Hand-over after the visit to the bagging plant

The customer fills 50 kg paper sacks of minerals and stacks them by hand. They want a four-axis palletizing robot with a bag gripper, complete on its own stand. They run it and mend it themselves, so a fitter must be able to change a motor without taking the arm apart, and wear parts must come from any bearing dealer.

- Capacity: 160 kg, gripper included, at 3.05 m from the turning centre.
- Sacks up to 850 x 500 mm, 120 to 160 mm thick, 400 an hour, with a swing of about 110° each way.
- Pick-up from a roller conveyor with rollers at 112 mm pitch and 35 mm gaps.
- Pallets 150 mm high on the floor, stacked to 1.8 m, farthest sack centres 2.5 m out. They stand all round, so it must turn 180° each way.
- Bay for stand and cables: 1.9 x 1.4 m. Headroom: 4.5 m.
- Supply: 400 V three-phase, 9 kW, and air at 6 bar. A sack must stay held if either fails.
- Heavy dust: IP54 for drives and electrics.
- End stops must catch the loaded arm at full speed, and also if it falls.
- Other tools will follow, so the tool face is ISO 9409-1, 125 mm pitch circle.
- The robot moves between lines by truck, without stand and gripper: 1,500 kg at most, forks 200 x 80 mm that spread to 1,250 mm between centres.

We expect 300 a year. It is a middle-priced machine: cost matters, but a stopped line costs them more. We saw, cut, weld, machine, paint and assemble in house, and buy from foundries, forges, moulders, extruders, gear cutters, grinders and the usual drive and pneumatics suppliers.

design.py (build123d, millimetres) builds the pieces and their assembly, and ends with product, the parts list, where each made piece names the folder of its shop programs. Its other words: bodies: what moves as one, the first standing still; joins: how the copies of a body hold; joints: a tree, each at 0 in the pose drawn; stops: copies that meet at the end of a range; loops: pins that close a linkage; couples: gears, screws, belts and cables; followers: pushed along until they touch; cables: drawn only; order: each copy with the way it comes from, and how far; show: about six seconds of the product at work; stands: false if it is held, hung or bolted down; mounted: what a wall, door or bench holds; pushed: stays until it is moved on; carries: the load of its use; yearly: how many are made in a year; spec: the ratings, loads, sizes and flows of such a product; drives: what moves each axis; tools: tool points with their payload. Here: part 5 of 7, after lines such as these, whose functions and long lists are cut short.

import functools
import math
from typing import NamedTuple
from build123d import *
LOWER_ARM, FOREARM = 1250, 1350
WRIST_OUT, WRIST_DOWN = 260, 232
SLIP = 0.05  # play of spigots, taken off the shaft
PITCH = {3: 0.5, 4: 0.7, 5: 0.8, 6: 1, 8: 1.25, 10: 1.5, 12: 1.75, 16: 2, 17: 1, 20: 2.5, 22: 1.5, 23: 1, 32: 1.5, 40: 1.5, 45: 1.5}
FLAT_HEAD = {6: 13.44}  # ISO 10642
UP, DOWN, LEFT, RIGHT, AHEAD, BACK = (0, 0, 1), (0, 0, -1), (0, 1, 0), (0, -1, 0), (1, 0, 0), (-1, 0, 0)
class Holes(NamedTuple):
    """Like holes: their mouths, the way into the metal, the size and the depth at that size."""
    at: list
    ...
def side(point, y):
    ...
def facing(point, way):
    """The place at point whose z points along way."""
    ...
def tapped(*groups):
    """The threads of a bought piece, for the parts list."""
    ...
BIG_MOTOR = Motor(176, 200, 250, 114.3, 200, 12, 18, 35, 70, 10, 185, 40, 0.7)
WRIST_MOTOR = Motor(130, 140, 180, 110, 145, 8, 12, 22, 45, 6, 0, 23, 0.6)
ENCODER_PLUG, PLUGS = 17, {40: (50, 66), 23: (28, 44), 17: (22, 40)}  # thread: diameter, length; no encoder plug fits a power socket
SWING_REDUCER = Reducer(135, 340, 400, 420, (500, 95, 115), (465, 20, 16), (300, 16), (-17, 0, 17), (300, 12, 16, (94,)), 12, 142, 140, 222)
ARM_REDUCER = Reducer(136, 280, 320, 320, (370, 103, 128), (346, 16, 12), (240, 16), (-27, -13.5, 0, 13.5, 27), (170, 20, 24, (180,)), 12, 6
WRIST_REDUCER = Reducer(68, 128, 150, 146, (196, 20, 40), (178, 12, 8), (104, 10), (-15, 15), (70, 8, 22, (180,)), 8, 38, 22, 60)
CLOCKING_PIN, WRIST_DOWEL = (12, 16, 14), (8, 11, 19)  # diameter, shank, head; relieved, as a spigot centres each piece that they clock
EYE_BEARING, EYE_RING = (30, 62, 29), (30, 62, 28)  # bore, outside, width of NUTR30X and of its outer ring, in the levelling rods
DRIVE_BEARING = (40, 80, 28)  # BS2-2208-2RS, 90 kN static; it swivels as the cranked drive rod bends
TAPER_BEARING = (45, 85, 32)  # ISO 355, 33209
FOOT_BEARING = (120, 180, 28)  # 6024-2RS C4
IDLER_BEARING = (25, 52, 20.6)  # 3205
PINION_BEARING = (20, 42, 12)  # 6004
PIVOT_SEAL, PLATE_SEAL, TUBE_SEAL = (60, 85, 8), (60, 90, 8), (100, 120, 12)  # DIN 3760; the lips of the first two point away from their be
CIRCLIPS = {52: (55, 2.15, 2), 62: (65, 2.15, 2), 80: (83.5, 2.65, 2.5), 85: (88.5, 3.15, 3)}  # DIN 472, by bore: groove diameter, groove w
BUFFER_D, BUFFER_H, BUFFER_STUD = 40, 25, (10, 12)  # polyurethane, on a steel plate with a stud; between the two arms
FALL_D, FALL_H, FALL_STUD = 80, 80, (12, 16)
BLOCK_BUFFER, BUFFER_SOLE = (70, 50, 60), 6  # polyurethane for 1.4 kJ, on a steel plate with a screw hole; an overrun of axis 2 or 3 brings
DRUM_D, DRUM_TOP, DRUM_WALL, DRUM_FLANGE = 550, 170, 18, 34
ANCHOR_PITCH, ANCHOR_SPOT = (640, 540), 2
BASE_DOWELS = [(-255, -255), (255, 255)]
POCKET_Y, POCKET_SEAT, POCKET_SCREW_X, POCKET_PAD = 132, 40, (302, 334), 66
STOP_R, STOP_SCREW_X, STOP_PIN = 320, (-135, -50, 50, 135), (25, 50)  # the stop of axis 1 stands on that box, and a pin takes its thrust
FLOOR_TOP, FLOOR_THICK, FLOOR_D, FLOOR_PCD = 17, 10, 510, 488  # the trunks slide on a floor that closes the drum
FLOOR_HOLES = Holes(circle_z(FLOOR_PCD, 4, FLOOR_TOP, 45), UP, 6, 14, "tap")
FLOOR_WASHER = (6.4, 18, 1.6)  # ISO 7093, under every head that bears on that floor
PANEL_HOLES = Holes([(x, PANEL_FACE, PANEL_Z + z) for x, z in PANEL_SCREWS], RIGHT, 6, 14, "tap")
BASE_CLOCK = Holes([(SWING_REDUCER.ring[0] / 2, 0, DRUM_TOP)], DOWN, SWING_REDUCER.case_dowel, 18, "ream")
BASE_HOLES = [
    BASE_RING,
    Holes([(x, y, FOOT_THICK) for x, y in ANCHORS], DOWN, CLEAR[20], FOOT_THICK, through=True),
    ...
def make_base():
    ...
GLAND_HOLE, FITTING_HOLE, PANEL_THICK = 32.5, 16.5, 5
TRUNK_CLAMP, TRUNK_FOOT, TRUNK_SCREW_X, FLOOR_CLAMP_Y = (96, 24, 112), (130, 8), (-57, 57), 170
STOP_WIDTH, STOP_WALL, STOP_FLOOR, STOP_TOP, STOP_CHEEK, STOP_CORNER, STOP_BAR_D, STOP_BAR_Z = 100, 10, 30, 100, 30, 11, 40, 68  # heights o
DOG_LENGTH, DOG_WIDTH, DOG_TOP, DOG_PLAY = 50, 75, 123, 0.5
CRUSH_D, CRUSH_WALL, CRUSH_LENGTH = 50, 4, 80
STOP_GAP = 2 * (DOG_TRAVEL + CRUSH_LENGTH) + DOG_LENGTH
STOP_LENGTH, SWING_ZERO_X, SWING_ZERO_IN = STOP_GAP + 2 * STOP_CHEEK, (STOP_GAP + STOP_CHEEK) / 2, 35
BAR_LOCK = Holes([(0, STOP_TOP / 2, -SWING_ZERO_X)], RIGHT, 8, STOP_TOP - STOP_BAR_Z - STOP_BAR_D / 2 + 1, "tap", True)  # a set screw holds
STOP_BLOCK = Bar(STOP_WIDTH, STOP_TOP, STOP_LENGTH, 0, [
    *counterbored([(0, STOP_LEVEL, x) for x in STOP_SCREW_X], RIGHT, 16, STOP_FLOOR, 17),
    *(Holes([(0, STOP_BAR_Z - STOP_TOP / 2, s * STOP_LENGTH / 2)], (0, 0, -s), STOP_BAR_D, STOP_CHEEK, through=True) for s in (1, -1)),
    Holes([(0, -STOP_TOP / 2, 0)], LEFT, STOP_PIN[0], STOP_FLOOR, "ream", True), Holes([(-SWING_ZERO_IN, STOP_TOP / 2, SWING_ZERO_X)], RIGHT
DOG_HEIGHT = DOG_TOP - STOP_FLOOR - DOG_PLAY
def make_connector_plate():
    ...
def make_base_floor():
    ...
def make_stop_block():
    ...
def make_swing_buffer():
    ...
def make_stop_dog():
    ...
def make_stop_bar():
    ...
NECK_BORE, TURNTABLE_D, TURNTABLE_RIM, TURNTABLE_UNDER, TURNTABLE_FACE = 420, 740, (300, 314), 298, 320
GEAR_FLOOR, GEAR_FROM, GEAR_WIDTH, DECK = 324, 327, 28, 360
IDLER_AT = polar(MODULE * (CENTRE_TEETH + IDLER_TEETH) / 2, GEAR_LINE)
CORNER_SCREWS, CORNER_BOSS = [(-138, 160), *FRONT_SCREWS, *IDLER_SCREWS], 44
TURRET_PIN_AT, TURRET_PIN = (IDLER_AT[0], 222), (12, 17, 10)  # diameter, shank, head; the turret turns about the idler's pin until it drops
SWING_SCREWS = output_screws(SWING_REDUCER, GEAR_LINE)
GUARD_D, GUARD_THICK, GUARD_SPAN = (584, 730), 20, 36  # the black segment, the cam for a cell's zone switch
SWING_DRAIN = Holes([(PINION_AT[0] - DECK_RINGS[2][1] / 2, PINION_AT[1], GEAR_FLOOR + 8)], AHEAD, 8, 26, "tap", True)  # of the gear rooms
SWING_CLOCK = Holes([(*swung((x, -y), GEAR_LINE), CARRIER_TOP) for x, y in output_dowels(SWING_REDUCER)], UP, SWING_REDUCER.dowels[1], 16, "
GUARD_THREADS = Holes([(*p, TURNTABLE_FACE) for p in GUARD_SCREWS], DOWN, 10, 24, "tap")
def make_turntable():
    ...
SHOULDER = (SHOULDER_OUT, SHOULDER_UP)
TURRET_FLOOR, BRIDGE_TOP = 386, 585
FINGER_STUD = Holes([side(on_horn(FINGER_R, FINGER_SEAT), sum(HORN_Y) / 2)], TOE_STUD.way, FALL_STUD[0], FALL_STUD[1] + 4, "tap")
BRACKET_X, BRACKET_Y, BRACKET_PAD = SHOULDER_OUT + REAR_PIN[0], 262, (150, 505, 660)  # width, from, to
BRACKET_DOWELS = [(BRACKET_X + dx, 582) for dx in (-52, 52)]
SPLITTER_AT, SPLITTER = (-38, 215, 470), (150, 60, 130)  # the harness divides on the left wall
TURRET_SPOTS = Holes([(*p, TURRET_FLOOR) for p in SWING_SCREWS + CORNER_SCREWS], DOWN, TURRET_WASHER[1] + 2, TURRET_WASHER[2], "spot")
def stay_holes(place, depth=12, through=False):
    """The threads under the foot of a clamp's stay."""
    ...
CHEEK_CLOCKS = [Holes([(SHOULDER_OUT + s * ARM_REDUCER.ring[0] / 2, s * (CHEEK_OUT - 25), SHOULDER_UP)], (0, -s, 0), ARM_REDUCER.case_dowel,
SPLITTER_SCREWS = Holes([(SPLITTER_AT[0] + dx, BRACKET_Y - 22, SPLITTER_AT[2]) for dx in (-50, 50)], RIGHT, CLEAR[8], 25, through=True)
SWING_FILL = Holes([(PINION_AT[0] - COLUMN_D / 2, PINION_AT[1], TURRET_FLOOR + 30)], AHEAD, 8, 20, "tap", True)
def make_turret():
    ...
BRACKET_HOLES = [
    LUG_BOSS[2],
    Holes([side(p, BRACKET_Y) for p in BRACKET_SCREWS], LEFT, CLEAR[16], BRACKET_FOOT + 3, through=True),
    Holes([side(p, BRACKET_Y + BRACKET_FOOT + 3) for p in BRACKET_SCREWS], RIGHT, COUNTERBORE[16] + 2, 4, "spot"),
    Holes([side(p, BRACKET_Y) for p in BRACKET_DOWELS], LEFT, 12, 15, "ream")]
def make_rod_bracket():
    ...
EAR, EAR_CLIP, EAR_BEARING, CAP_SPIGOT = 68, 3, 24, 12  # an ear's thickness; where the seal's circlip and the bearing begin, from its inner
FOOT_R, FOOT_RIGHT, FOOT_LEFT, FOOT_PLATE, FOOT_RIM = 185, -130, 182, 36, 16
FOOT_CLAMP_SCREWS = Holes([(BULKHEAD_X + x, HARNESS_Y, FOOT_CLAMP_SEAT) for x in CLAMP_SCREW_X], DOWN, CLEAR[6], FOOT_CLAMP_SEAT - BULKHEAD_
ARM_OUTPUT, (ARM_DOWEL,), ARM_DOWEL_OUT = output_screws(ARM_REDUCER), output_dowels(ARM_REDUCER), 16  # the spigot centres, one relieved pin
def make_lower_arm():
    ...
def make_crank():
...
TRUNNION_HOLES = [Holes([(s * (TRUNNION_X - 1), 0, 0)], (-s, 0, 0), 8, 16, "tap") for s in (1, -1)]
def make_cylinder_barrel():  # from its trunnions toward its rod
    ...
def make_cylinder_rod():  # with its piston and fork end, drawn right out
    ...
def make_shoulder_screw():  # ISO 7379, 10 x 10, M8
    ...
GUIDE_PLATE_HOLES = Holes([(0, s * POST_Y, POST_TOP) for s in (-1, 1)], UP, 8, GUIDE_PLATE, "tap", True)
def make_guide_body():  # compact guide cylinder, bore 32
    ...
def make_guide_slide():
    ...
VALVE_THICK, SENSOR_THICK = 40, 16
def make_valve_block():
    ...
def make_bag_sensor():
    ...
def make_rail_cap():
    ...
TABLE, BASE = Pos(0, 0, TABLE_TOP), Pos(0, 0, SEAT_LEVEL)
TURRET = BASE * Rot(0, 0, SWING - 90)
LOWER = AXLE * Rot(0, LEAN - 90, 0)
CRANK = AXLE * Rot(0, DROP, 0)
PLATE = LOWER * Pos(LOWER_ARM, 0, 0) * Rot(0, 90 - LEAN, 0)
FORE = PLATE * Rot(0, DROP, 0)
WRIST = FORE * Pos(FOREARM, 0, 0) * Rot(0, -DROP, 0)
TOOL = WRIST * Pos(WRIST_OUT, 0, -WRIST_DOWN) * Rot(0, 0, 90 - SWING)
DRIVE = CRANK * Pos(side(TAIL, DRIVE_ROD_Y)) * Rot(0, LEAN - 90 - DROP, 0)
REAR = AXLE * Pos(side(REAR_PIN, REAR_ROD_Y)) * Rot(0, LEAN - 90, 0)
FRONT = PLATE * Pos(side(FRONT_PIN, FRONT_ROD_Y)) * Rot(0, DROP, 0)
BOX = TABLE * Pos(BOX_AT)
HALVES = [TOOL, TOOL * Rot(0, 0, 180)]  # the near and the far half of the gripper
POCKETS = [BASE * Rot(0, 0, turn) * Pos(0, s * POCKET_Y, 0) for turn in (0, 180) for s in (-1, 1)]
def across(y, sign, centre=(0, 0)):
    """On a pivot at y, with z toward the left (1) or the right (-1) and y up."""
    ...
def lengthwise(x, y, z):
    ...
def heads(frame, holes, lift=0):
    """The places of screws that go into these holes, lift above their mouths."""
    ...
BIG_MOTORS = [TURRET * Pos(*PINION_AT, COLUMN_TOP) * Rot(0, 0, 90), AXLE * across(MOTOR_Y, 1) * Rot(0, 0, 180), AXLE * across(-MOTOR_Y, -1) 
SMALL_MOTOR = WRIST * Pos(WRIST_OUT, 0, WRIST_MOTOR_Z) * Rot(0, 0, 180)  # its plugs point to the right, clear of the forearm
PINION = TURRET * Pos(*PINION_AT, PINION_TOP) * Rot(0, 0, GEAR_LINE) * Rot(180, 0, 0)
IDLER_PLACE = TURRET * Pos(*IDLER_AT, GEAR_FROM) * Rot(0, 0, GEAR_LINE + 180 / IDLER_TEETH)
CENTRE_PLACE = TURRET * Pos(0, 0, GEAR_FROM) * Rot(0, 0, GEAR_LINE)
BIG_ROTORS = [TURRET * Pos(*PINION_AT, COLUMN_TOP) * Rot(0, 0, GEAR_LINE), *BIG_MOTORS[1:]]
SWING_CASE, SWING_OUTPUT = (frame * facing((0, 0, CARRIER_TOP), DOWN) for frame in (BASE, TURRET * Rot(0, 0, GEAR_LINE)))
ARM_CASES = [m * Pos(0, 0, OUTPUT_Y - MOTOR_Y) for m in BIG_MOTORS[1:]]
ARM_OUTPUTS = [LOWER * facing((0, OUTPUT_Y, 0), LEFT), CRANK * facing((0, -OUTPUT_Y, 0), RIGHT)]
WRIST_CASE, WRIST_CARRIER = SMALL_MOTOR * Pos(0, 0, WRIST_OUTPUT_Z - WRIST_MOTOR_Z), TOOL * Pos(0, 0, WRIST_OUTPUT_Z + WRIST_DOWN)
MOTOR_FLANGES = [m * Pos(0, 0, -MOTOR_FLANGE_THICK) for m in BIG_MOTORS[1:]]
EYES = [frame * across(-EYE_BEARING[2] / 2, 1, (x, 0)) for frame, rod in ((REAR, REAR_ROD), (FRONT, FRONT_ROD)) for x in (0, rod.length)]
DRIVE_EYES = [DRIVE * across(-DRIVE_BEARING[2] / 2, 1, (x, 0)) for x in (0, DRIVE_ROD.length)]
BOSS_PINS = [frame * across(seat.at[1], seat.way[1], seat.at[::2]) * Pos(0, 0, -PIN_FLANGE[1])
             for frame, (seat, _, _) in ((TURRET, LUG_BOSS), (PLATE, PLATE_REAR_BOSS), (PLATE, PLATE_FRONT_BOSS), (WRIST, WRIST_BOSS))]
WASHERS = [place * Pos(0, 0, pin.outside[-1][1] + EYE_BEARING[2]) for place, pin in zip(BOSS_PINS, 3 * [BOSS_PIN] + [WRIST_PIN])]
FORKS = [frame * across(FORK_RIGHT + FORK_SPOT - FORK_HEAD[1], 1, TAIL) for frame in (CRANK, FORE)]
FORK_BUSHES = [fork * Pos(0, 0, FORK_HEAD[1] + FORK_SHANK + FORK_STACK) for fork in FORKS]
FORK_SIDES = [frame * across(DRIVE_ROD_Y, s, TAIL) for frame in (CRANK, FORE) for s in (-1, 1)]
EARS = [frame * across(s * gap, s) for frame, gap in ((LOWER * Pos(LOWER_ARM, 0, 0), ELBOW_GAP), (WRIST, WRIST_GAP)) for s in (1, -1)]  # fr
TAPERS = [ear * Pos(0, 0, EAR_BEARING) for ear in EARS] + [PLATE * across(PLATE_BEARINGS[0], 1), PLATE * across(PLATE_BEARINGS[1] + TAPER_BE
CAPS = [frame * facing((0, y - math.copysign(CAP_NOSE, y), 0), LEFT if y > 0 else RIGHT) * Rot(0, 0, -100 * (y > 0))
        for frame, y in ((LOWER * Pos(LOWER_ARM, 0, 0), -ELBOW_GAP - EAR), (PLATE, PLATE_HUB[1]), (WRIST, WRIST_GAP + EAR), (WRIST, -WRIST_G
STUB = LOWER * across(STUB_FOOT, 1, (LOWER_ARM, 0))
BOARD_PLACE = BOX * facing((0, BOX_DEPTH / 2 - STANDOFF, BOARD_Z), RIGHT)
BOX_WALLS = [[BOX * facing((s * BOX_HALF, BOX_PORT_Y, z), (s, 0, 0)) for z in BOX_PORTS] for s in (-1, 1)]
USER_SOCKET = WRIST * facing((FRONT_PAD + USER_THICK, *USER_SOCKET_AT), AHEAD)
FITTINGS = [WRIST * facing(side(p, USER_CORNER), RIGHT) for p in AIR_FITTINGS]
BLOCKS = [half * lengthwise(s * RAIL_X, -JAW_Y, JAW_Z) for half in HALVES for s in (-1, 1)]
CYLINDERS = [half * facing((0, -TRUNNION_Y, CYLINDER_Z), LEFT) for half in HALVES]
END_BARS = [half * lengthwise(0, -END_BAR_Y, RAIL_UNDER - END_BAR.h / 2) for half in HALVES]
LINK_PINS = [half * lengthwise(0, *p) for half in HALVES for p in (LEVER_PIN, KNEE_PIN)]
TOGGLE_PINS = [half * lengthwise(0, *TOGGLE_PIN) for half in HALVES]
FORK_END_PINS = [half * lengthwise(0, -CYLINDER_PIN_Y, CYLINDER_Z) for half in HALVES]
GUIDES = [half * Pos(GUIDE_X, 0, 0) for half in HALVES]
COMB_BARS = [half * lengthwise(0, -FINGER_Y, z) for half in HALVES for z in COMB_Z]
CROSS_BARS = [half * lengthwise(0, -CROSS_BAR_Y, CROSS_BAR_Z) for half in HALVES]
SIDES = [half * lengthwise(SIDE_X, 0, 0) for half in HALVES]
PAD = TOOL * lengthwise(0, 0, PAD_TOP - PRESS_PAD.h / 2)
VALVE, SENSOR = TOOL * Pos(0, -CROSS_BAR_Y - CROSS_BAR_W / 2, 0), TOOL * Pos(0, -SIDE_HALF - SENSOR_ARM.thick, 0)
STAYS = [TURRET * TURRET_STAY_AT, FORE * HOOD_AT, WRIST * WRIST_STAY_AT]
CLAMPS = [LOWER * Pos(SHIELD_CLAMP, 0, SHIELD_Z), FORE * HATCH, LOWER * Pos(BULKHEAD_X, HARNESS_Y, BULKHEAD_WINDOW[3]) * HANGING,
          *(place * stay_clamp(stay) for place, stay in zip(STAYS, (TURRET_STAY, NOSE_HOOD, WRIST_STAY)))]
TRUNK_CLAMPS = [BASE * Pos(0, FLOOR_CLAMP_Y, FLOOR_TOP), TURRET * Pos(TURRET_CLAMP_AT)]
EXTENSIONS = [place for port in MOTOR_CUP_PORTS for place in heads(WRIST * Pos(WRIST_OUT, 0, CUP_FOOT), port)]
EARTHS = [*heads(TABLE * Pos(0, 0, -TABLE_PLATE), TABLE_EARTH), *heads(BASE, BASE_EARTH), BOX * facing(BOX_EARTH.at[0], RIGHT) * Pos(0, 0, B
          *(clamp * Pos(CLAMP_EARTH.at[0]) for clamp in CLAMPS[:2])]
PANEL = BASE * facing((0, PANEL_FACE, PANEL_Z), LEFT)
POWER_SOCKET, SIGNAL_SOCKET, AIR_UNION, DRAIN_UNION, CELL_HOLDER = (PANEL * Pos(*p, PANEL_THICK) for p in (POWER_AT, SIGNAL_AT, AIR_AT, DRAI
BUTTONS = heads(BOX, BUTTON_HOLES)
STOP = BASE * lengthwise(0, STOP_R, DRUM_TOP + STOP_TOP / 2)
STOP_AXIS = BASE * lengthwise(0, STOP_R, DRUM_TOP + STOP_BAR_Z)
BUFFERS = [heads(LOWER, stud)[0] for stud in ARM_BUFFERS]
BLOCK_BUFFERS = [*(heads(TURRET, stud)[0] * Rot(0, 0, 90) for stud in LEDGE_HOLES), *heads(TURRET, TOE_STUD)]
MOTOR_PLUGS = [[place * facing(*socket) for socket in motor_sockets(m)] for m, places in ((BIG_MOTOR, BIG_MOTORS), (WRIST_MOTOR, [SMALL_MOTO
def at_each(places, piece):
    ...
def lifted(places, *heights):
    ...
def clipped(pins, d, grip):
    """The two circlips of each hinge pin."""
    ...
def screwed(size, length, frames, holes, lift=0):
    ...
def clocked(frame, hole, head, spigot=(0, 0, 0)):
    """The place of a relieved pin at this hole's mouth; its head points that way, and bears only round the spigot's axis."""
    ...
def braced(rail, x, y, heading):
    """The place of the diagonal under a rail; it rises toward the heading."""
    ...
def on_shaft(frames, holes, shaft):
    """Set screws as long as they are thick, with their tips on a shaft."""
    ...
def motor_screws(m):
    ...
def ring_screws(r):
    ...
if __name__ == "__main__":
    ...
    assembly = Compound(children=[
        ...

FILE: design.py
        *at_each([braced(LONG_RAIL, RAIL_MIDDLE, s * LEG_Y, 0) for s in (-1, 1)], make_long_brace()),  # Long brace
        *at_each([braced(CROSS_RAIL, x, 0, heading) for x, heading in zip(LEG_X, (90, -90))], make_cross_brace()),  # Cross brace
        *at_each([Pos(x, s * LEG_Y, 0) for x in LEG_X for s in (-1, 1)], make_sole_plate()),  # Sole plate

        BASE * make_base(),  # Base-1
        BASE * Pos(0, 0, FLOOR_TOP - FLOOR_THICK) * make_base_floor(),  # Base floor-1
        *at_each(heads(BASE, FLOOR_HOLES, FLOOR_THICK) + heads(TRUNK_CLAMPS[0], TRUNK_CLAMP_HOLES._replace(way=UP), TRUNK_FOOT[1] + FLOOR_THICK), make_floor_washer()),  # Floor washer
        *screwed(6, 20, [BASE], FLOOR_HOLES, FLOOR_THICK + FLOOR_WASHER[2]), *screwed(6, 20, TRUNK_CLAMPS[1:], TRUNK_CLAMP_HOLES),  # Floor screw
        *at_each(TRUNK_CLAMPS, make_trunk_clamp()),  # Trunk clamp
        *screwed(6, 25, TRUNK_CLAMPS[:1], TRUNK_CLAMP_HOLES._replace(way=UP), TRUNK_FOOT[1] + FLOOR_THICK + FLOOR_WASHER[2]),  # Trunk clamp screw
        *at_each(heads(TRUNK_CLAMPS[0], TRUNK_CLAMP_HOLES), make_clamp_nut()),  # Trunk clamp nut
        *at_each([BASE * Pos(*p, -18) for p in BASE_DOWELS], make_dowel(20, 50)),  # Base dowel
        *screwed(20, 60, [BASE], BASE_HOLES[2], -ANCHOR_SPOT),  # Base bolt
        *at_each([p * facing((POCKET_OUT + POCKET_RING.w / 2, 0, POCKET_UP + POCKET_RING.h / 2), RIGHT) for p in POCKETS], make_pocket_ring()),  # Pocket ring
        *at_each([p * lengthwise(POCKET_FOOT_X, 0, POCKET_SEAT + POCKET_FOOT_THICK / 2) for p in POCKETS], make_pocket_foot()),  # Pocket foot
        *at_each([p * Pos(POCKET_OUT - STRUT_THICK / 2, 0, POCKET_FOOT_TOP + POCKET_STRUT.length / 2) for p in POCKETS], make_pocket_strut()),  # Pocket strut
        *at_each([p * facing((POCKET_OUT, POCKET_GUSSET.thick / 2, POCKET_UP), RIGHT) for p in POCKETS], make_pocket_gusset()),  # Pocket gusset
        *at_each([p * facing((POCKET_OUT + EYE_OUT - EYE_HALF, 0, POCKET_UP + POCKET_RING.h + EYE_ROD / 2), RIGHT) for p in POCKETS], make_lifting_eye()),  # Lifting eye
        *screwed(12, 55, [BASE], BASE_HOLES[4], POCKET_FOOT_THICK),  # Pocket screw
        PANEL * make_connector_plate(),  # Connector plate-1
        *screwed(6, 16, [BASE], PANEL_HOLES, PANEL_THICK),  # Connector plate screw
        POWER_SOCKET * make_power_socket(),  # Power socket-1
        *screwed(4, 10, [POWER_SOCKET], POWER_HOLES),  # Socket screw
        DRAIN_UNION * make_drain_union(),  # Drain union-1
        CELL_HOLDER * make_cell_holder(),  # Encoder battery-1
        STOP * make_stop_block(),  # Stop block-1
        BASE * Pos(0, STOP_R, DRUM_TOP - STOP_PIN[1] / 2) * make_dowel(*STOP_PIN),  # Stop pin-1
        *screwed(16, 40, [STOP], STOP_BLOCK.holes[1], -STOP_BLOCK.holes[1].depth),  # Stop block screw
        STOP_AXIS * make_stop_bar(),  # Stop bar-1
        STOP_AXIS * facing((0, (STOP_BAR_D - SLIP) / 2 + 12, -SWING_ZERO_X), LEFT) * make_set_screw(BAR_LOCK.d, 12),  # Bar set screw-1
        *at_each(lifted([STOP_AXIS], -STOP_GAP / 2, STOP_GAP / 2 - CRUSH_LENGTH), make_swing_buffer()),  # Swing buffer
        BASE * Pos(0, STOP_R, DRUM_TOP + DOG_TOP - DOG_HEIGHT / 2) * Rot(0, 0, 90) * make_stop_dog(),  # Stop dog-1
        *at_each([*BOX_WALLS[0], BOX_WALLS[1][0], BOX_WALLS[1][2]], make_gland()),  # Gland
        BOX * make_junction_box(),  # Junction box-1
        BOX * make_box_door(),  # Box door-1
        *screwed(8, 16, [BOX], Holes([(*p, BOX_SHEET) for p in BOX_SCREWS], DOWN, 8, 0)),  # Box screw
        *(screw for holes in DOOR_HOLES for screw in screwed(4, 8, [BOX], holes, BOX_SHEET)),  # Door screw
        *at_each([place * Rot(180, 0, 0) for holes in DOOR_HOLES for place in heads(BOX, holes, -BOX_SHEET)], make_clinch_nut(4)),  # Door nut
        BOX * facing((0, DOOR_FRONT + BOX_SHEET, (BOX_HEIGHT + 1) / 2), LEFT) * make_door_gasket(),  # Door gasket-1
        *at_each(heads(BOX, BOX_EARTH), make_clinch_nut(6)),  # Earth nut
        *at_each(EARTHS, make_earth_terminal()),  # Earth terminal
        *at_each([BOARD_PLACE * Pos(*p, -STANDOFF) for p in BOARD_HOLES], make_standoff()),  # Standoff
        BOARD_PLACE * make_brake_board(),  # Brake board-1
        *screwed(3, 6, [BOARD_PLACE], Holes([(*p, BOARD_THICK) for p in BOARD_HOLES], DOWN, 3, 0)),  # Board screw
        *at_each([BOX_WALLS[1][1], SIGNAL_SOCKET, USER_SOCKET], make_panel_socket()),  # Panel socket
        *at_each([*lifted(BOX_WALLS[0] + BOX_WALLS[1], -BOX_SHEET - 6), *lifted([USER_SOCKET], -USER_THICK - 6), *lifted([SIGNAL_SOCKET, CELL_HOLDER], -PANEL_THICK - 6)], make_gland_nut()),  # Gland nut
        *at_each(BUTTONS, make_release_button()),  # Release button
        *at_each(lifted(BUTTONS, -BOX_SHEET - 5), make_button_nut()),  # Button nut

        SWING_CASE * make_reducer_case(SWING_REDUCER),  # Swing reducer case-1
        *at_each(lifted([SWING_CASE], 0.2 * SWING_REDUCER.length, 0.7 * SWING_REDUCER.length), make_reducer_bearing(SWING_REDUCER)),  # Swing main bearing
        SWING_OUTPUT * make_reducer_carrier(SWING_REDUCER),  # Swing carrier-1
        *at_each(lifted([SWING_OUTPUT], 0.375 * SWING_REDUCER.length, 0.525 * SWING_REDUCER.length), make_reducer_disc(SWING_REDUCER)),  # Swing cycloid disc
        SWING_OUTPUT * make_input_sleeve(),  # Swing input sleeve-1
        *at_each(lifted([SWING_OUTPUT], *SLEEVE_BEARING_Z), make_sleeve_bearing()),  # Swing input bearing
        *(SWING_CASE * Pos(0, 0, z) * make_o_ring(bore) for bore, z in reducer_grooves(SWING_REDUCER)),  # Swing O-ring
        *screwed(16, 50, [SWING_CASE], ring_screws(SWING_REDUCER)),  # Swing case screw
        *at_each([clocked(BASE, BASE_CLOCK, UP), clocked(TURRET, SWING_CLOCK, UP), *(clocked(TURRET, h, -Vector(h.way), side(SHOULDER, 0)) for h in CHEEK_CLOCKS)], make_relieved_pin(*CLOCKING_PIN)),  # Clocking dowel
        *at_each(heads(SWING_CASE, CASE_DRAIN), make_drain_fitting()),  # Drain fitting
        BASE * Pos(0, 0, TUBE_FOOT) * make_cable_tube(),  # Cable tube-1
        BASE * Pos(0, 0, TUBE_FOOT + TUBE_LENGTH) * make_tube_bush(),  # Tube bush-1
        SWING_CASE * Pos(0, 0, HUB_GROOVE) * make_o_ring(TUBE_SEAL[0] - 1),  # Tube O-ring-1
        *screwed(6, 16, [SWING_CASE], HUB_HOLES, TUBE_FLANGE[1]),  # Tube screw
        TURRET * make_turntable(),  # Turntable-1
        TURRET * Pos(0, 0, TURNTABLE_FACE) * make_stop_segment(),  # Stop segment-1
        *screwed(10, 40, [TURRET], GUARD_THREADS, GUARD_THICK),  # Segment screw
        CENTRE_PLACE * make_centre_gear(),  # Centre gear-1
        *screwed(6, 25, [CENTRE_PLACE], CENTRE_GEAR_HOLES[1], -CENTRE_GEAR_HOLES[1].depth),  # Gear screw
        TURRET * Pos(*IDLER_AT, GEAR_FLOOR) * make_idler_pin(),  # Idler pin-1
        IDLER_PLACE * make_idler(),  # Idler-1
        IDLER_PLACE * Pos(0, 0, IDLER_SHOULDER) * make_inner_ring(IDLER_BEARING),  # Idler inner ring-1
        IDLER_PLACE * Pos(0, 0, IDLER_SHOULDER) * make_outer_ring(IDLER_BEARING),  # Idler outer ring-1
        IDLER_PLACE * Pos(0, 0, IDLER_CLIP) * make_circlip(IDLER_BEARING[1]),  # Idler circlip-1
        IDLER_PLACE * Pos(0, 0, IDLER_CLIP) * make_shaft_circlip(IDLER_BEARING[0]),  # Pin circlip-1
        PINION * make_pinion_shaft(),  # Pinion shaft-1
        PINION * Pos(0, 0, PINION_END) * make_inner_ring(PINION_BEARING),  # Pinion inner ring-1
        PINION * Pos(0, 0, PINION_END) * make_outer_ring(PINION_BEARING),  # Pinion outer ring-1

        TURRET * make_turret(),  # Turret-1
        TURRET * facing((0, 0, DECK + TUBE_SEAL[2]), DOWN) * make_lip_seal(TUBE_SEAL),  # Tube seal-1
        TURRET * Pos(*TURRET_PIN_AT, DECK) * Rot(0, 0, 90) * make_relieved_pin(*TURRET_PIN),  # Turret pin-1
        *at_each([TURRET * across(BRACKET_Y - 17, 1, p) for p in BRACKET_DOWELS], make_dowel(12, 30)),  # Turret dowel
        *at_each(heads(TURRET, TURRET_SPOTS, -TURRET_SPOTS.depth), make_turret_washer()),  # Turret washer
        *screwed(16, 130, [TURRET], Holes([(*p, TURRET_FLOOR) for p in SWING_SCREWS], DOWN, 16, 0)),  # Turret screw
        *screwed(16, 50, [TURRET], Holes([(*p, TURRET_FLOOR) for p in CORNER_SCREWS], DOWN, 16, 0)),  # Corner screw
        TURRET * make_rod_bracket(),  # Rod bracket-1
        *screwed(16, 50, [TURRET], BRACKET_HOLES[2], -BRACKET_HOLES[2].depth),  # Bracket screw
        TURRET * Pos(SPLITTER_AT) * make_splitter(),  # Harness splitter-1
        *screwed(8, 40, [TURRET], SPLITTER_SCREWS),  # Splitter screw
        *at_each(BLOCK_BUFFERS, make_block_buffer()),  # Block buffer
        *at_each(lifted(BLOCK_BUFFERS, BUFFER_SOLE), make_cap_screw(10, 20)),  # Buffer screw
        *at_each(heads(TURRET, FINGER_STUD), make_round_buffer(FALL_D, FALL_H, FALL_STUD)),  # Fall buffer
        *at_each(BUFFERS, make_round_buffer(BUFFER_D, BUFFER_H, BUFFER_STUD)),  # Arm buffer

        *at_each(BIG_MOTORS, make_motor_frame(BIG_MOTOR)),  # Motor frame
        *at_each(BIG_MOTORS, make_motor_stator(BIG_MOTOR)),  # Motor stator
        *at_each(BIG_ROTORS, make_motor_rotor(BIG_MOTOR)),  # Motor rotor
        *at_each(lifted(BIG_MOTORS, 2, BIG_MOTOR.frame), make_motor_bearing(BIG_MOTOR)),  # Motor bearing
        *at_each(BIG_MOTORS, make_motor_brake(BIG_MOTOR)),  # Motor brake
        *at_each(BIG_MOTORS, make_motor_encoder(BIG_MOTOR)),  # Motor encoder
        *at_each(BIG_MOTORS, make_motor_shield(BIG_MOTOR)),  # Motor end shield
        *at_each(lifted(BIG_MOTORS, 1.2), make_o_ring(round(BIG_MOTOR.spigot) + 8)),  # Motor O-ring
        *screwed(12, 35, BIG_MOTORS, motor_screws(BIG_MOTOR)),  # Motor screw
        *at_each([power for power, _ in MOTOR_PLUGS[:3]], make_motor_plug(BIG_MOTOR.plug)),  # Motor plug
        MOTOR_PLUGS[3][0] * make_motor_plug(WRIST_MOTOR.plug),  # Wrist motor plug-1
        *at_each([encoder for _, encoder in MOTOR_PLUGS], make_motor_plug(ENCODER_PLUG)),  # Encoder plug

        *at_each(ARM_CASES, make_reducer_case(ARM_REDUCER)),  # Arm reducer case
        *at_each(lifted(ARM_CASES, 0.2 * ARM_REDUCER.length, 0.7 * ARM_REDUCER.length), make_reducer_bearing(ARM_REDUCER)),  # Arm main bearing
        *at_each(ARM_OUTPUTS, make_reducer_carrier(ARM_REDUCER)),  # Arm carrier
        *at_each(lifted(ARM_OUTPUTS, 0.375 * ARM_REDUCER.length, 0.525 * ARM_REDUCER.length), make_reducer_disc(ARM_REDUCER)),  # Arm cycloid disc
        *at_each(ARM_CASES, make_input_gear(*ARM_INPUT)),  # Arm input gear
        *on_shaft([PINION], PINION_SET_SCREW, BIG_MOTOR.shaft), *on_shaft(ARM_CASES, gear_set_screw(*ARM_INPUT), BIG_MOTOR.shaft),  # Hub screw
        *at_each(lifted(ARM_CASES, *(z for _, z in reducer_grooves(ARM_REDUCER))), make_o_ring(reducer_grooves(ARM_REDUCER)[0][0])),  # Arm O-ring
        *screwed(16, 140, ARM_OUTPUTS, Holes([(*p, OUTPUT_SCREW_SEAT) for p in ARM_OUTPUT], DOWN, 16, 0)),  # Output screw
        *at_each([output * facing((*ARM_DOWEL, 0), DOWN) for output in ARM_OUTPUTS], make_relieved_pin(*ARM_REDUCER.dowels[1:3], ARM_DOWEL_OUT)),  # Output dowel
        *at_each(MOTOR_FLANGES, make_motor_flange()),  # Motor flange
        *screwed(12, 55, MOTOR_FLANGES, MOTOR_FLANGE_RING[1], -MOTOR_FLANGE_RING[1].depth),  # Cheek screw
        *at_each([*(heads(flange, GREASE_PORTS)[0] for flange in MOTOR_FLANGES), *heads(TURRET, SWING_DRAIN), *lifted(EXTENSIONS[1:], EXTENSION), *heads(TOOL, FLANGE_DRAIN)], make_drain_plug()),  # Drain plug
        *at_each([*(heads(flange, GREASE_PORTS)[1] for flange in MOTOR_FLANGES), *lifted(CAPS, CAP_DOME), *lifted(EXTENSIONS[:1], EXTENSION), *heads(TURRET, SWING_FILL), *heads(STUB, STUB_PORT)], make_grease_nipple()),  # Grease nipple

        LOWER * make_lower_arm(),  # Lower arm-1
        LOWER * make_cable_shield(),  # Cable shield-1
        *screwed(6, 16, [LOWER], Holes(SHIELD_SCREWS, UP, 6, 0), SHIELD_THICK),  # Shield screw
        *at_each(CLAMPS, make_harness_clamp()),  # Harness clamp
        *at_each(heads(LOWER, FOOT_CLAMP_SCREWS, (FLAT_HEAD[6] - FOOT_CLAMP_SCREWS.sink) / 2), make_flat_screw(6, 35)),  # Foot clamp screw
        STAYS[0] * make_turret_stay(),  # Turret stay-1
        STAYS[1] * make_nose_hood(),  # Nose hood-1
        STAYS[2] * make_wrist_stay(),  # Wrist stay-1
        *screwed(6, 12, STAYS, stay_holes(Location()), STAY_THICK), *screwed(6, 12, CLAMPS[3:], CLAMP_HOLES, STAY_THICK),  # Stay screw
        CRANK * make_crank(),  # Crank-1
        CRANK * across(FOOT_RIGHT, 1) * make_inner_ring(FOOT_BEARING),  # Foot inner ring-1
        LOWER * across(FOOT_RIGHT, 1) * make_outer_ring(FOOT_BEARING),  # Foot outer ring-1

        FORE * make_forearm(),  # Forearm-1
        FORE * facing((0, 0, 0), LEFT) * make_elbow_shaft(),  # Elbow shaft-1
        FORE * facing((FOREARM, 0, 0), LEFT) * make_wrist_shaft(),  # Wrist shaft-1
        FORE * HATCH * Pos(0, 0, -HATCH_COVER.thick) * make_forearm_cover(),  # Forearm cover-1
        *screwed(6, 16, [FORE], HATCH_HOLES, HATCH_COVER.thick), *screwed(6, 16, CLAMPS[1:2], CLAMP_HOLES, HATCH_COVER.thick),  # Cover screw
        *at_each(lifted(EARS, EAR_CLIP), make_circlip(TAPER_BEARING[1])),  # Seal circlip
        *at_each([ear * facing((0, 0, EAR_CLIP + CIRCLIPS[TAPER_BEARING[1]][2] + PIVOT_SEAL[2]), DOWN) for ear in EARS], make_lip_seal(PIVOT_SEAL)),  # Pivot seal
        *at_each(EARS, make_pivot_sleeve()),  # Pivot sleeve
        *at_each(lifted(EARS[1::2], EAR_BEARING + TAPER_BEARING[2]), make_pivot_nut()),  # Pivot nut
        *at_each(TAPERS, make_taper_cone()),  # Taper cone
        *at_each(TAPERS, make_taper_cup()),  # Taper cup
        *at_each(lifted([CAPS[0], *CAPS[2:]], -SHIM), make_shim()),  # Pivot shim
        *at_each(CAPS, make_pivot_cap()),  # Pivot cap
        *screwed(8, 20, CAPS, PIVOT_CAP_HOLES[1], -PIVOT_CAP_HOLES[1].depth),  # Cap screw
        STUB * make_stub_axle(),  # Stub axle-1
        *screwed(10, 30, [STUB], STUB_AXLE_HOLES[1], -STUB_AXLE_HOLES[1].depth),  # Stub screw
        STUB * Pos(0, 0, STUB_NUT) * make_lock_nut(),  # Lock nut-1
        PLATE * make_elbow_plate(),  # Elbow plate-1
        PLATE * across(PLATE_HUB[0] + PLATE_SEAL[2] + 1, -1) * make_lip_seal(PLATE_SEAL),  # Plate seal-1

        DRIVE * make_drive_rod(),  # Drive rod-1
        REAR * make_rear_rod(),  # Rear rod-1
        FRONT * make_front_rod(),  # Front rod-1
        *at_each(DRIVE_EYES, make_inner_ring(DRIVE_BEARING)),  # Drive inner ring
        *at_each(DRIVE_EYES, make_outer_ring(DRIVE_BEARING)),  # Drive outer ring
        *at_each(lifted(DRIVE_EYES, DRIVE_BEARING[2]), make_circlip(DRIVE_BEARING[1])),  # Drive circlip
        *at_each(FORK_SIDES, make_fork_spacer()),  # Fork spacer
        *at_each(lifted(FORK_SIDES, GUIDE_FACE), make_guide_washer()),  # Guide washer
        *at_each(EYES, make_eye_inner_ring()),  # Eye inner ring
        *at_each(lifted(EYES, (EYE_BEARING[2] - EYE_RING[2]) / 2), make_outer_ring(EYE_RING)),  # Eye outer ring
        *at_each(lifted(EYES, (EYE_BEARING[2] + EYE_RING[2]) / 2), make_circlip(EYE_BEARING[1])),  # Eye circlip
        *at_each(FORKS, make_fork_pin()),  # Fork pin
        *at_each(FORK_BUSHES, make_fork_bush()),  # Fork bush
        *at_each(lifted(FORK_BUSHES, FORK_BUSH_END), make_cap_screw(12, 35)),  # Fork screw
        *at_each(BOSS_PINS[:3], make_boss_pin()),  # Boss pin
        BOSS_PINS[3] * make_wrist_pin(),  # Wrist pin-1
        *screwed(8, 20, BOSS_PINS, PIN_FLANGE_HOLES[1], -PIN_FLANGE_HOLES[1].depth),  # Pin screw
        *at_each(WASHERS, make_end_washer()),  # End washer
        *at_each(lifted(WASHERS, WASHER_THICK), make_cap_screw(12, 25)),  # End screw

        WRIST * make_wrist_housing(),  # Wrist housing-1
        WRIST * Pos(WRIST_OUT, 0, CUP_FOOT) * make_motor_cup(),  # Motor cup-1
        WRIST_CASE * make_reducer_case(WRIST_REDUCER),  # Wrist reducer case-1
        *at_each(lifted([WRIST_CASE], 0.2 * WRIST_REDUCER.length, 0.7 * WRIST_REDUCER.length), make_reducer_bearing(WRIST_REDUCER)),  # Wrist main bearing
        WRIST_CARRIER * make_reducer_carrier(WRIST_REDUCER),  # Wrist carrier-1
        *at_each(lifted([WRIST_CARRIER], 0.375 * WRIST_REDUCER.length, 0.525 * WRIST_REDUCER.length), make_reducer_disc(WRIST_REDUCER)),  # Wrist cycloid disc
        WRIST_CASE * make_input_gear(*WRIST_INPUT),  # Wrist input gear-1
        *on_shaft([WRIST_CASE], gear_set_screw(*WRIST_INPUT), WRIST_MOTOR.shaft),  # Wrist hub screw
        *at_each(EXTENSIONS, make_grease_extension()),  # Grease extension
        *(WRIST_CASE * Pos(0, 0, z) * make_o_ring(bore) for bore, z in reducer_grooves(WRIST_REDUCER)),  # Wrist O-ring
        *screwed(8, 45, [WRIST_CASE], ring_screws(WRIST_REDUCER)),  # Wrist case screw
        *at_each([clocked(WRIST, WRIST_CLOCK, DOWN, BARREL_SEAT.at), clocked(TOOL, FLANGE_PIN_HOLES[0], DOWN) * Pos(0, 0, WRIST_DOWEL[1] - WRIST_REDUCER.dowels[2])], make_relieved_pin(*WRIST_DOWEL)),  # Wrist dowel
        SMALL_MOTOR * make_motor_frame(WRIST_MOTOR),  # Wrist motor frame-1
        SMALL_MOTOR * make_motor_stator(WRIST_MOTOR),  # Wrist motor stator-1
        SMALL_MOTOR * make_motor_rotor(WRIST_MOTOR),  # Wrist motor rotor-1
        *at_each(lifted([SMALL_MOTOR], 2, WRIST_MOTOR.frame), make_motor_bearing(WRIST_MOTOR)),  # Wrist motor bearing
        SMALL_MOTOR * make_motor_brake(WRIST_MOTOR),  # Wrist motor brake-1
        SMALL_MOTOR * make_motor_encoder(WRIST_MOTOR),  # Wrist motor encoder-1
        SMALL_MOTOR * make_motor_shield(WRIST_MOTOR),  # Wrist motor end shield-1
        SMALL_MOTOR * Pos(0, 0, 1.2) * make_o_ring(round(WRIST_MOTOR.spigot) + 8),  # Wrist motor O-ring-1
        *screwed(8, 20, [SMALL_MOTOR], motor_screws(WRIST_MOTOR)),  # Wrist motor screw
        TOOL * make_tool_flange(),  # Tool flange-1
        *screwed(10, 30, [TOOL], TOOL_FLANGE_HOLES[1], -TOOL_FLANGE_HOLES[1].depth),  # Flange screw
        WRIST * make_user_bracket(),  # User bracket-1
        *screwed(6, 12, [WRIST], FRONT_PAD_HOLES, USER_THICK),  # User bracket screw
        *at_each([*FITTINGS, AIR_UNION], make_air_fitting()),  # Air fitting
        *at_each([*lifted(FITTINGS, -USER_THICK - 5), *lifted([AIR_UNION, DRAIN_UNION], -PANEL_THICK - 5)], make_fitting_nut()),  # Fitting nut

        TOOL * Pos(0, 0, -ADAPTER) * make_adapter_plate(),  # Adapter plate-1
        TOOL * Pos(0, 0, -ADAPTER) * make_pilot_ring(),  # Pilot ring-1
        TOOL * Pos(*TOOL_DOWEL, -ADAPTER) * make_dowel(10, 20),  # Tool dowel-1
        *screwed(10, 25, [TOOL], Holes([(*p, -ADAPTER) for p in TOOL_SCREWS], UP, 10, 0)),  # Tool screw
        *at_each(CROSS_BARS, make_cross_bar()),  # Cross bar
        *screwed(8, 25, CROSS_BARS, CROSS_BAR.holes[0], ADAPTER),  # Bar screw
        *at_each(SIDES, make_side_plate()),  # Side plate
        *screwed(8, 25, SIDES, SIDE_PLATE.holes[0]),  # Side screw
        *at_each([half * facing((RAIL_X, 0, RAIL_MID), RIGHT) for half in HALVES], make_gripper_rail()),  # Gripper rail
        *at_each([half * across(s * RAIL_HALF, s, (RAIL_X, RAIL_MID)) for half in HALVES for s in (-1, 1)], make_rail_cap()),  # Rail cap
        *at_each([half * lengthwise(LUG_X - LUG_THICK / 2, 0, 0) for half in HALVES], make_cylinder_lug()),  # Cylinder lug
        *screwed(6, 50, CROSS_BARS, LUG_SCREW_HOLES[1], -LUG_SCREW_HOLES[1].depth),  # Lug screw
        *at_each(END_BARS, make_end_bar()),  # End bar
        *screwed(8, 30, END_BARS, END_BAR.holes[0]),  # End bar screw
        *at_each([half * lengthwise(x, 0, 0) for half in HALVES for x in (-TRUNNION_X - TRUNNION_BRACKET.thick, TRUNNION_X)], make_trunnion_bracket()),  # Trunnion bracket
        *at_each([half * lengthwise(-LEVER_THICK / 2, 0, 0) for half in HALVES], make_toggle()),  # Toggle
        *at_each(TOGGLE_PINS, make_link_bush(TOGGLE_BUSH)),  # Toggle bush
        *at_each(TOGGLE_PINS, make_hinge_pin(LINK_PIN_D, TOGGLE_GRIP)),  # Toggle pin
        *clipped(TOGGLE_PINS, LINK_PIN_D, TOGGLE_GRIP),  # Toggle circlip
        *at_each([pin * Rot(0, 0, LINK_SLOPE) for pin in lifted(LINK_PINS[::2], -LEVER_THICK / 2 - LINK_PLAY - JAW_LINK.thick, LEVER_THICK / 2 + LINK_PLAY)], make_jaw_link()),  # Jaw link
        *at_each(LINK_PINS, make_link_bush(LEVER_THICK)),  # Link bush
        *at_each(LINK_PINS, make_hinge_pin(LINK_PIN_D, LINK_GRIP)),  # Link pin
        *clipped(LINK_PINS, LINK_PIN_D, LINK_GRIP),  # Link circlip
        *at_each(BLOCKS, make_pillow_block()),  # Pillow block
        *at_each(BLOCKS, make_pillow_insert()),  # Pillow insert
        *screwed(8, 20, BLOCKS, Holes([(s * BLOCK_PITCH / 2, BLOCK_HEIGHT - BLOCK_FOOT, 0) for s in (-1, 1)], LEFT, 8, 0)),  # Block screw
        *at_each([half * lengthwise(0, -JAW_Y, JAW_Z) for half in HALVES], make_jaw_shaft()),  # Jaw shaft
        *at_each([half * lengthwise(-LEVER_THICK / 2, -JAW_Y, JAW_Z) * Rot(0, 0, JAW_LEVER_SLOPE) for half in HALVES], make_jaw_lever()),  # Jaw lever
        *at_each([half * lengthwise(s * JAW_ARM_X - JAW_ARM_THICK / 2, -JAW_Y, JAW_Z) for half in HALVES for s in (-1, 1)], make_jaw_arm()),  # Jaw arm
        *at_each([half * across(-JAW_Y - 20, 1, (s * JAW_ARM_X, JAW_Z)) for half in HALVES for s in (-1, 1)], make_spring_pin(JAW_PIN, 40)),  # Jaw pin
        *at_each(COMB_BARS, make_comb_bar()),  # Comb bar
        *screwed(6, 55, COMB_BARS, COMB_BAR.holes[0]),  # Comb screw
        *at_each([half * Location(Plane(origin=(x, -FINGER_Y, FINGER_TOP), x_dir=DOWN, z_dir=AHEAD)) for half in HALVES for x in FINGER_X], make_finger()),  # Finger
        *at_each([half * across(-FINGER_Y - COMB_W / 2, 1, (x, COMB_Z[0])) for half in HALVES for x in FINGER_X], make_spring_pin(FINGER_PIN, COMB_W)),  # Finger pin
        *at_each(CYLINDERS, make_cylinder_barrel()),  # Jaw cylinder
        *at_each(CYLINDERS, make_cylinder_rod()),  # Jaw piston
        *at_each([place for cylinder in CYLINDERS for holes in TRUNNION_HOLES for place in heads(cylinder, holes)], make_shoulder_screw()),  # Trunnion screw
        *at_each(FORK_END_PINS, make_hinge_pin(FORK_END_PIN_D, LINK_GRIP)),  # Fork end pin
        *clipped(FORK_END_PINS, FORK_END_PIN_D, LINK_GRIP),  # Fork end circlip
        *at_each(GUIDES, make_guide_body()),  # Pad cylinder
        *at_each(GUIDES, make_guide_slide()),  # Pad piston
        *screwed(8, 60, GUIDES, Holes([(GUIDE_BODY[0] / 2, *p) for p in GUIDE_SCREWS], BACK, 8, 0)),  # Guide screw
        *at_each([TOOL * Pos(*p, PAD_TOP) for p in POSTS], make_pad_post()),  # Pad post
        *at_each([TOOL * Pos(*p, POST_TOP + GUIDE_PLATE) for p in POSTS], make_set_screw(8, 25)),  # Post stud
        PAD * make_press_pad(),  # Press pad-1
        *screwed(8, 16, [TOOL], Holes([(*p, PAD_TOP - PRESS_PAD.wall) for p in POSTS], UP, 8, 0)),  # Pad screw
        TOOL * Pos(0, 0, PAD_TOP - PRESS_PAD.h - PAD_RUBBER) * make_pad_facing(),  # Pad facing-1
        VALVE * make_valve_block(),  # Valve block-1
        *screwed(6, 50, CROSS_BARS[:1], CROSS_BAR.holes[3], VALVE_THICK),  # Valve screw
        TOOL * facing((0, -SIDE_HALF, 0), RIGHT) * make_sensor_arm(),  # Sensor arm-1
        *screwed(6, 16, SIDES[:1], SIDE_PLATE.holes[2], SENSOR_ARM.thick),  # Sensor arm screw
        SENSOR * facing((0, 0, 0), RIGHT) * make_sensor_doubler(),  # Sensor doubler-1
        *screwed(4, 8, [SENSOR], Holes([side(p, -SENSOR_DOUBLER.thick) for p in DOUBLER_SCREWS], LEFT, 4, 0)),  # Doubler screw
        SENSOR * make_bag_sensor(),  # Bag sensor-1
        *screwed(4, 20, [SENSOR], Holes([side(p, -SENSOR_THICK) for p in SENSOR_SCREWS], LEFT, 4, 0)),  # Sensor screw
    ])


# ---------------------------------------------------------------- the product
RED, YELLOW, PALE, BLACK, STEEL, ALU = "#d23a26 paint", "#d9a616 paint", "#c2c6cb paint", "#17181a paint", "steel", "aluminium"
IRON, DUCTILE, MILD, ALLOY, LIGHT, SHEET = "cast iron", "ductile iron", "mild steel S235", "alloy steel 42CrMo4", "aluminium 6061-T6", "steel DC01"


def made(material, finish, *names):
    return {name: {"folder": name.lower().replace(" ", "_"), "material": material, "finish": finish} for name in names}


def standard(**sizes):
    return {name.replace("_", " "): {"bought": size} for name, size in sizes.items()}


def unit(name, *parts):
    """The parts (name, finish, grams, threads) of one bought unit."""
    return {part: {"bought": name, "finish": finish, "material": "steel", "grams": grams, **({"threads": threads[0]} if threads else {})} for part, finish, grams, *threads in parts}


def bought(name, material, finish, grams, **more):
    return {"bought": name, "material": material, "finish": finish, "grams": grams, **more}


def thread(male, d, z0, z1, pitch=None):
    return [{"male": male, "d": d, "pitch": pitch or PITCH[d], "from": [0, 0, z0], "to": [0, 0, z1]}]


def socket_threads(m):
    return [{"male": True, "d": d, "pitch": PITCH[d], "from": list(p), "to": list(Vector(p) - Vector(way) * 10)} for (p, way), d in zip(motor_sockets(m), (m.plug, ENCODER_PLUG))]


PIECES = {
    **made(MILD, PALE, "Table plate", "Long beam", "Cross beam", "Seat beam", "Table leg", "Table post", "Long rail", "Cross rail", "Long brace", "Cross brace", "Sole plate"),
    **made("structural steel S355", YELLOW, "Pocket foot"),
    **made("structural steel S355", PALE, "Seat pad"),
    **made(MILD, YELLOW, "Pocket ring", "Pocket strut", "Pocket gusset", "Lifting eye"),
    **made(IRON, RED, "Base", "Motor flange"),
    **made(DUCTILE, RED, "Turntable", "Turret", "Rod bracket", "Crank", "Drive rod", "Elbow plate", "Rear rod", "Front rod"),
    **made("aluminium A356", RED, "Lower arm", "Forearm", "Wrist housing"),  # light, as there is no balancer; the foundry delivers them in T6
    **made(LIGHT, RED, "Pivot cap"),
    **made(ALLOY, STEEL, "Centre gear", "Idler", "Pinion shaft", "Idler pin", "Elbow shaft", "Wrist shaft", "Pivot sleeve"),  # from quenched and tempered bar, as are the next
    **made(ALLOY, RED, "Stub axle", "Boss pin", "Wrist pin", "Fork pin", "Fork bush", "End washer"),
    **made("steel C45", RED, "Motor cup"),
    **made("steel C45", "blackened steel", "Tool flange", "Cable tube", "Pilot ring", "Stop block", "Stop dog", "Fork spacer"),
    **made(ALLOY, "blackened steel", "Stop bar"),
    **made(MILD, BLACK, "Stop segment", "Cylinder lug"),
    **made("PP", "black plastic", "Base floor"),
    **made("acetal (POM)", "black plastic", "Tube bush"),
    **made(MILD, RED, "Connector plate"),
    **made(LIGHT, BLACK, "Adapter plate"),
    **made(SHEET, RED, "Forearm cover", "Nose hood"),
    **made(SHEET, BLACK, "Cable shield", "User bracket", "Turret stay", "Wrist stay"),
    **made(SHEET, "#d8d8d4 paint", "Junction box", "Box door"),
    **made("FR4", "green plastic", "Brake board"),
    **made(LIGHT, ALU, "Cross bar", "Side plate", "Sensor arm", "Sensor doubler", "Comb bar"),
    **made("aluminium 6063-T6", ALU, "Gripper rail", "Press pad", "Swing buffer"),
    **made(MILD, "#3a3d3b paint", "Jaw shaft", "Jaw lever", "Jaw arm", "Toggle", "Jaw link", "End bar", "Trunnion bracket"),
    **made("stainless steel 304", "stainless steel", "Finger", "Pad post"),
    **made("rubber", "black rubber", "Pad facing"),

    **unit("AC servo motor 5.5 kW 400 V, 35 Nm and 21 A to 1500 rpm, 100 Nm and 60 A peak, 3500 rpm at most, with 24 V brake of 72 Nm, absolute encoder and thermal protector", ("Motor frame", BLACK, 4200), ("Motor stator", "copper", 9000), ("Motor rotor", STEEL, 5600), ("Motor bearing", STEEL, 290),
           ("Motor brake", "blackened steel", 3400), ("Motor encoder", "green plastic", 150), ("Motor end shield", BLACK, 1700, socket_threads(BIG_MOTOR))),
    **unit("AC servo motor 2 kW 400 V, 9.5 Nm, 28 Nm peak, 3000 rpm at most, with 24 V brake of 16 Nm, absolute encoder and thermal protector", ("Wrist motor frame", BLACK, 1700), ("Wrist motor stator", "copper", 3200), ("Wrist motor rotor", STEEL, 1900),
           ("Wrist motor bearing", STEEL, 90), ("Wrist motor brake", "blackened steel", 1200), ("Wrist motor encoder", "green plastic", 120), ("Wrist motor end shield", BLACK, 700, socket_threads(WRIST_MOTOR))),
    **unit("hollow cycloidal reducer size 400, 45:1, 3920 Nm", ("Swing reducer case", RED, 37000, tapped(HUB_HOLES, CASE_DRAIN)), ("Swing main bearing", STEEL, 2400), ("Swing carrier", STEEL, 44000, tapped(reducer_threads(SWING_REDUCER))),
           ("Swing cycloid disc", STEEL, 9500), ("Swing input bearing", STEEL, 700), ("Swing input sleeve", STEEL, 8500, tapped(SLEEVE_HOLES))),
    **unit("cycloidal reducer size 550, 185:1, 5400 Nm", ("Arm reducer case", "blackened steel", 19000), ("Arm main bearing", STEEL, 1600), ("Arm carrier", STEEL, 33000), ("Arm cycloid disc", STEEL, 7000),
           ("Arm input gear", STEEL, 1300, tapped(gear_set_screw(*ARM_INPUT)))),
    **unit("cycloidal reducer size 40, 57:1, 410 Nm", ("Wrist reducer case", RED, 4600), ("Wrist main bearing", STEEL, 130), ("Wrist carrier", STEEL, 2300, tapped(reducer_threads(WRIST_REDUCER))),
           ("Wrist cycloid disc", STEEL, 450), ("Wrist input gear", STEEL, 220, tapped(gear_set_screw(*WRIST_INPUT)))),
    **unit("sealed double row cylindrical roller bearing NUTR30X 30x62x29", ("Eye inner ring", STEEL, 200), ("Eye outer ring", STEEL, 270)),
    **unit("sealed spherical roller bearing BS2-2208-2RS 40x80x28", ("Drive inner ring", STEEL, 260), ("Drive outer ring", STEEL, 310)),
    **unit("tapered roller bearing 33209 45x85x32", ("Taper cone", STEEL, 520), ("Taper cup", STEEL, 270)),
    **unit("ball bearing 6024-2RS C4 120x180x28", ("Foot inner ring", STEEL, 900), ("Foot outer ring", STEEL, 1200)),
    **unit("double row angular contact ball bearing 3205 25x52x20.6", ("Idler inner ring", STEEL, 70), ("Idler outer ring", STEEL, 110)),
    **unit("ball bearing 6004 20x42x12", ("Pinion inner ring", STEEL, 28), ("Pinion outer ring", STEEL, 41)),
    **unit("pillow block bearing UP005", ("Pillow block", "#3a3d3b paint", 150), ("Pillow insert", STEEL, 90)),
    **unit("air cylinder 63 x 85, 10 bar, with fork end and reed switches", ("Jaw cylinder", ALU, 1100, tapped(*TRUNNION_HOLES)), ("Jaw piston", "chrome", 650)),
    **unit("guided air cylinder 32 x 100, 10 bar, with reed switches", ("Pad cylinder", ALU, 1600), ("Pad piston", "chrome", 950, tapped(GUIDE_PLATE_HOLES))),
    "Pivot seal": bought("radial shaft seal 60x85x8", "rubber NBR", "black rubber", 38),
    "Plate seal": bought("radial shaft seal 60x90x8", "rubber NBR", "black rubber", 46),
    "Tube seal": bought("radial shaft seal 100x120x12", "rubber NBR", "black rubber", 70),
    "Eye circlip": bought("circlip DIN 472 62x2", "spring steel", "blackened steel", 11, flexible=True),
    "Idler circlip": bought("circlip DIN 472 52x2", "spring steel", "blackened steel", 8, flexible=True),
    "Drive circlip": bought("circlip DIN 472 80x2.5", "spring steel", "blackened steel", 22, flexible=True),
    "Seal circlip": bought("circlip DIN 472 85x3", "spring steel", "zinc steel", 25, flexible=True),
    "Pin circlip": bought("circlip DIN 471 25x1.2", "spring steel", "blackened steel", 2, flexible=True),
    **{name: bought("circlip DIN 471 12x1", "spring steel", "blackened steel", 0.5, flexible=True) for name in ("Link circlip", "Toggle circlip")},
    "Fork end circlip": bought("circlip DIN 471 10x1", "spring steel", "blackened steel", 0.3, flexible=True),
    "Link pin": bought("hardened hinge pin 12 m6, 28 long, with two circlip grooves", "steel", STEEL, 24),
    "Toggle pin": bought("hardened hinge pin 12 m6, 60 long, with two circlip grooves", "steel", STEEL, 53),
    "Fork end pin": bought("hardened hinge pin 10 m6, 28 long, with two circlip grooves", "steel", STEEL, 17),
    "Jaw pin": bought("heavy spring pin ISO 8752 8x40", "spring steel", "blackened steel", 9),
    "Finger pin": bought("heavy spring pin ISO 8752 5x40", "spring steel", "zinc steel", 4),
    "Lock nut": bought("precision lock nut M45x1.5 65x20 with three axial locking screws and face holes", "steel", STEEL, 250, threads=thread(False, 45, 0, LOCK_NUT[1])),
    "Pivot nut": bought("self-locking slotted nut M40x1.5 58x11", "steel", "zinc steel", 95, threads=thread(False, PIVOT_NUT[0], 0, PIVOT_NUT[2])),
    "Foot clamp screw": {"bought": "ISO10642 M6x35", "finish": "blackened steel"},
    "Floor washer": bought("large washer ISO 7093 6.4x18x1.6", "steel", "zinc steel", 3),
    "Turret pin": bought("hardened relieved (diamond) locating pin 12, 27 long", "steel", STEEL, 20),
    "Clocking dowel": bought("hardened relieved (diamond) locating pin 12, 30 long, shank ground to p6", "steel", STEEL, 22),
    "Wrist dowel": bought("hardened relieved (diamond) locating pin 8, 30 long, shank ground to p6", "steel", STEEL, 9),

    "Output dowel": bought("hardened relieved (diamond) locating pin 20, 40 long", "steel", STEEL, 84),
    "Link bush": bought("oiled sintered bronze bush ISO 2795 12x16x12", "sintered bronze", "brass", 7),
    "Toggle bush": bought("oiled sintered bronze bush ISO 2795 12x16x30", "sintered bronze", "brass", 18),
    "Guide washer": bought("steel-backed PTFE thrust washer 40.2x100x3", "steel", STEEL, 150),
    "Arm buffer": bought("polyurethane stop buffer 40x25 on a steel plate with stud M10", "polyurethane", "black rubber", 70, threads=thread(True, BUFFER_STUD[0], 0, -BUFFER_STUD[1])),
    "Fall buffer": bought("polyurethane stop buffer 80x80 on a steel plate with stud M12", "polyurethane", "#c8452a plastic", 620, threads=thread(True, FALL_STUD[0], 0, -FALL_STUD[1])),
    "Block buffer": bought("polyurethane stop buffer 70x50x60 on a steel plate", "polyurethane", "#c8452a plastic", 360),
    "Encoder battery": bought("panel battery holder M32 IP65 with screw cap, fuse and primary cell ER26500 3.6 V 8.5 Ah", "PA6", "black plastic", 85, threads=thread(True, 32, 0, -16)),
    "Trunk clamp": bought("split cable clamp with rubber grommets for four lines", "PA6", "black plastic", 240),
    "Pivot shim": bought("laminated shim ring 73x85, peeled to 1", "steel", STEEL, 11),
    "Grease extension": bought("grease nipple extension M8, 36 long", "steel", "zinc steel", 24, threads=thread(True, 8, 0, -8) + thread(False, 8, EXTENSION, EXTENSION - 10)),
    "Earth terminal": bought("earth terminal M6 with serrated washer and two ring lugs", "brass", "nickel", 22, threads=thread(True, 6, 0, -8)),
    "Door gasket": bought("self-adhesive EPDM foam gasket 10x3", "foam", "black rubber", 8),
    "Harness clamp": bought("split cable clamp with rubber grommet for seven lines and earthing thread", "aluminium", ALU, 200, threads=tapped(CLAMP_HOLES, CLAMP_EARTH)),
    "Grease nipple": bought("grease nipple DIN 71412 M8", "steel", "zinc steel", 6, threads=thread(True, 8, 0, -7)),
    "Drain plug": bought("screw plug DIN 910 M8", "steel", "zinc steel", 7, threads=thread(True, 8, 0, -8)),
    "Gland": bought("cable gland M32x1.5 with a sealing insert to suit its lines", "PA6", "black plastic", 35, threads=thread(True, 32, 0, -12)),
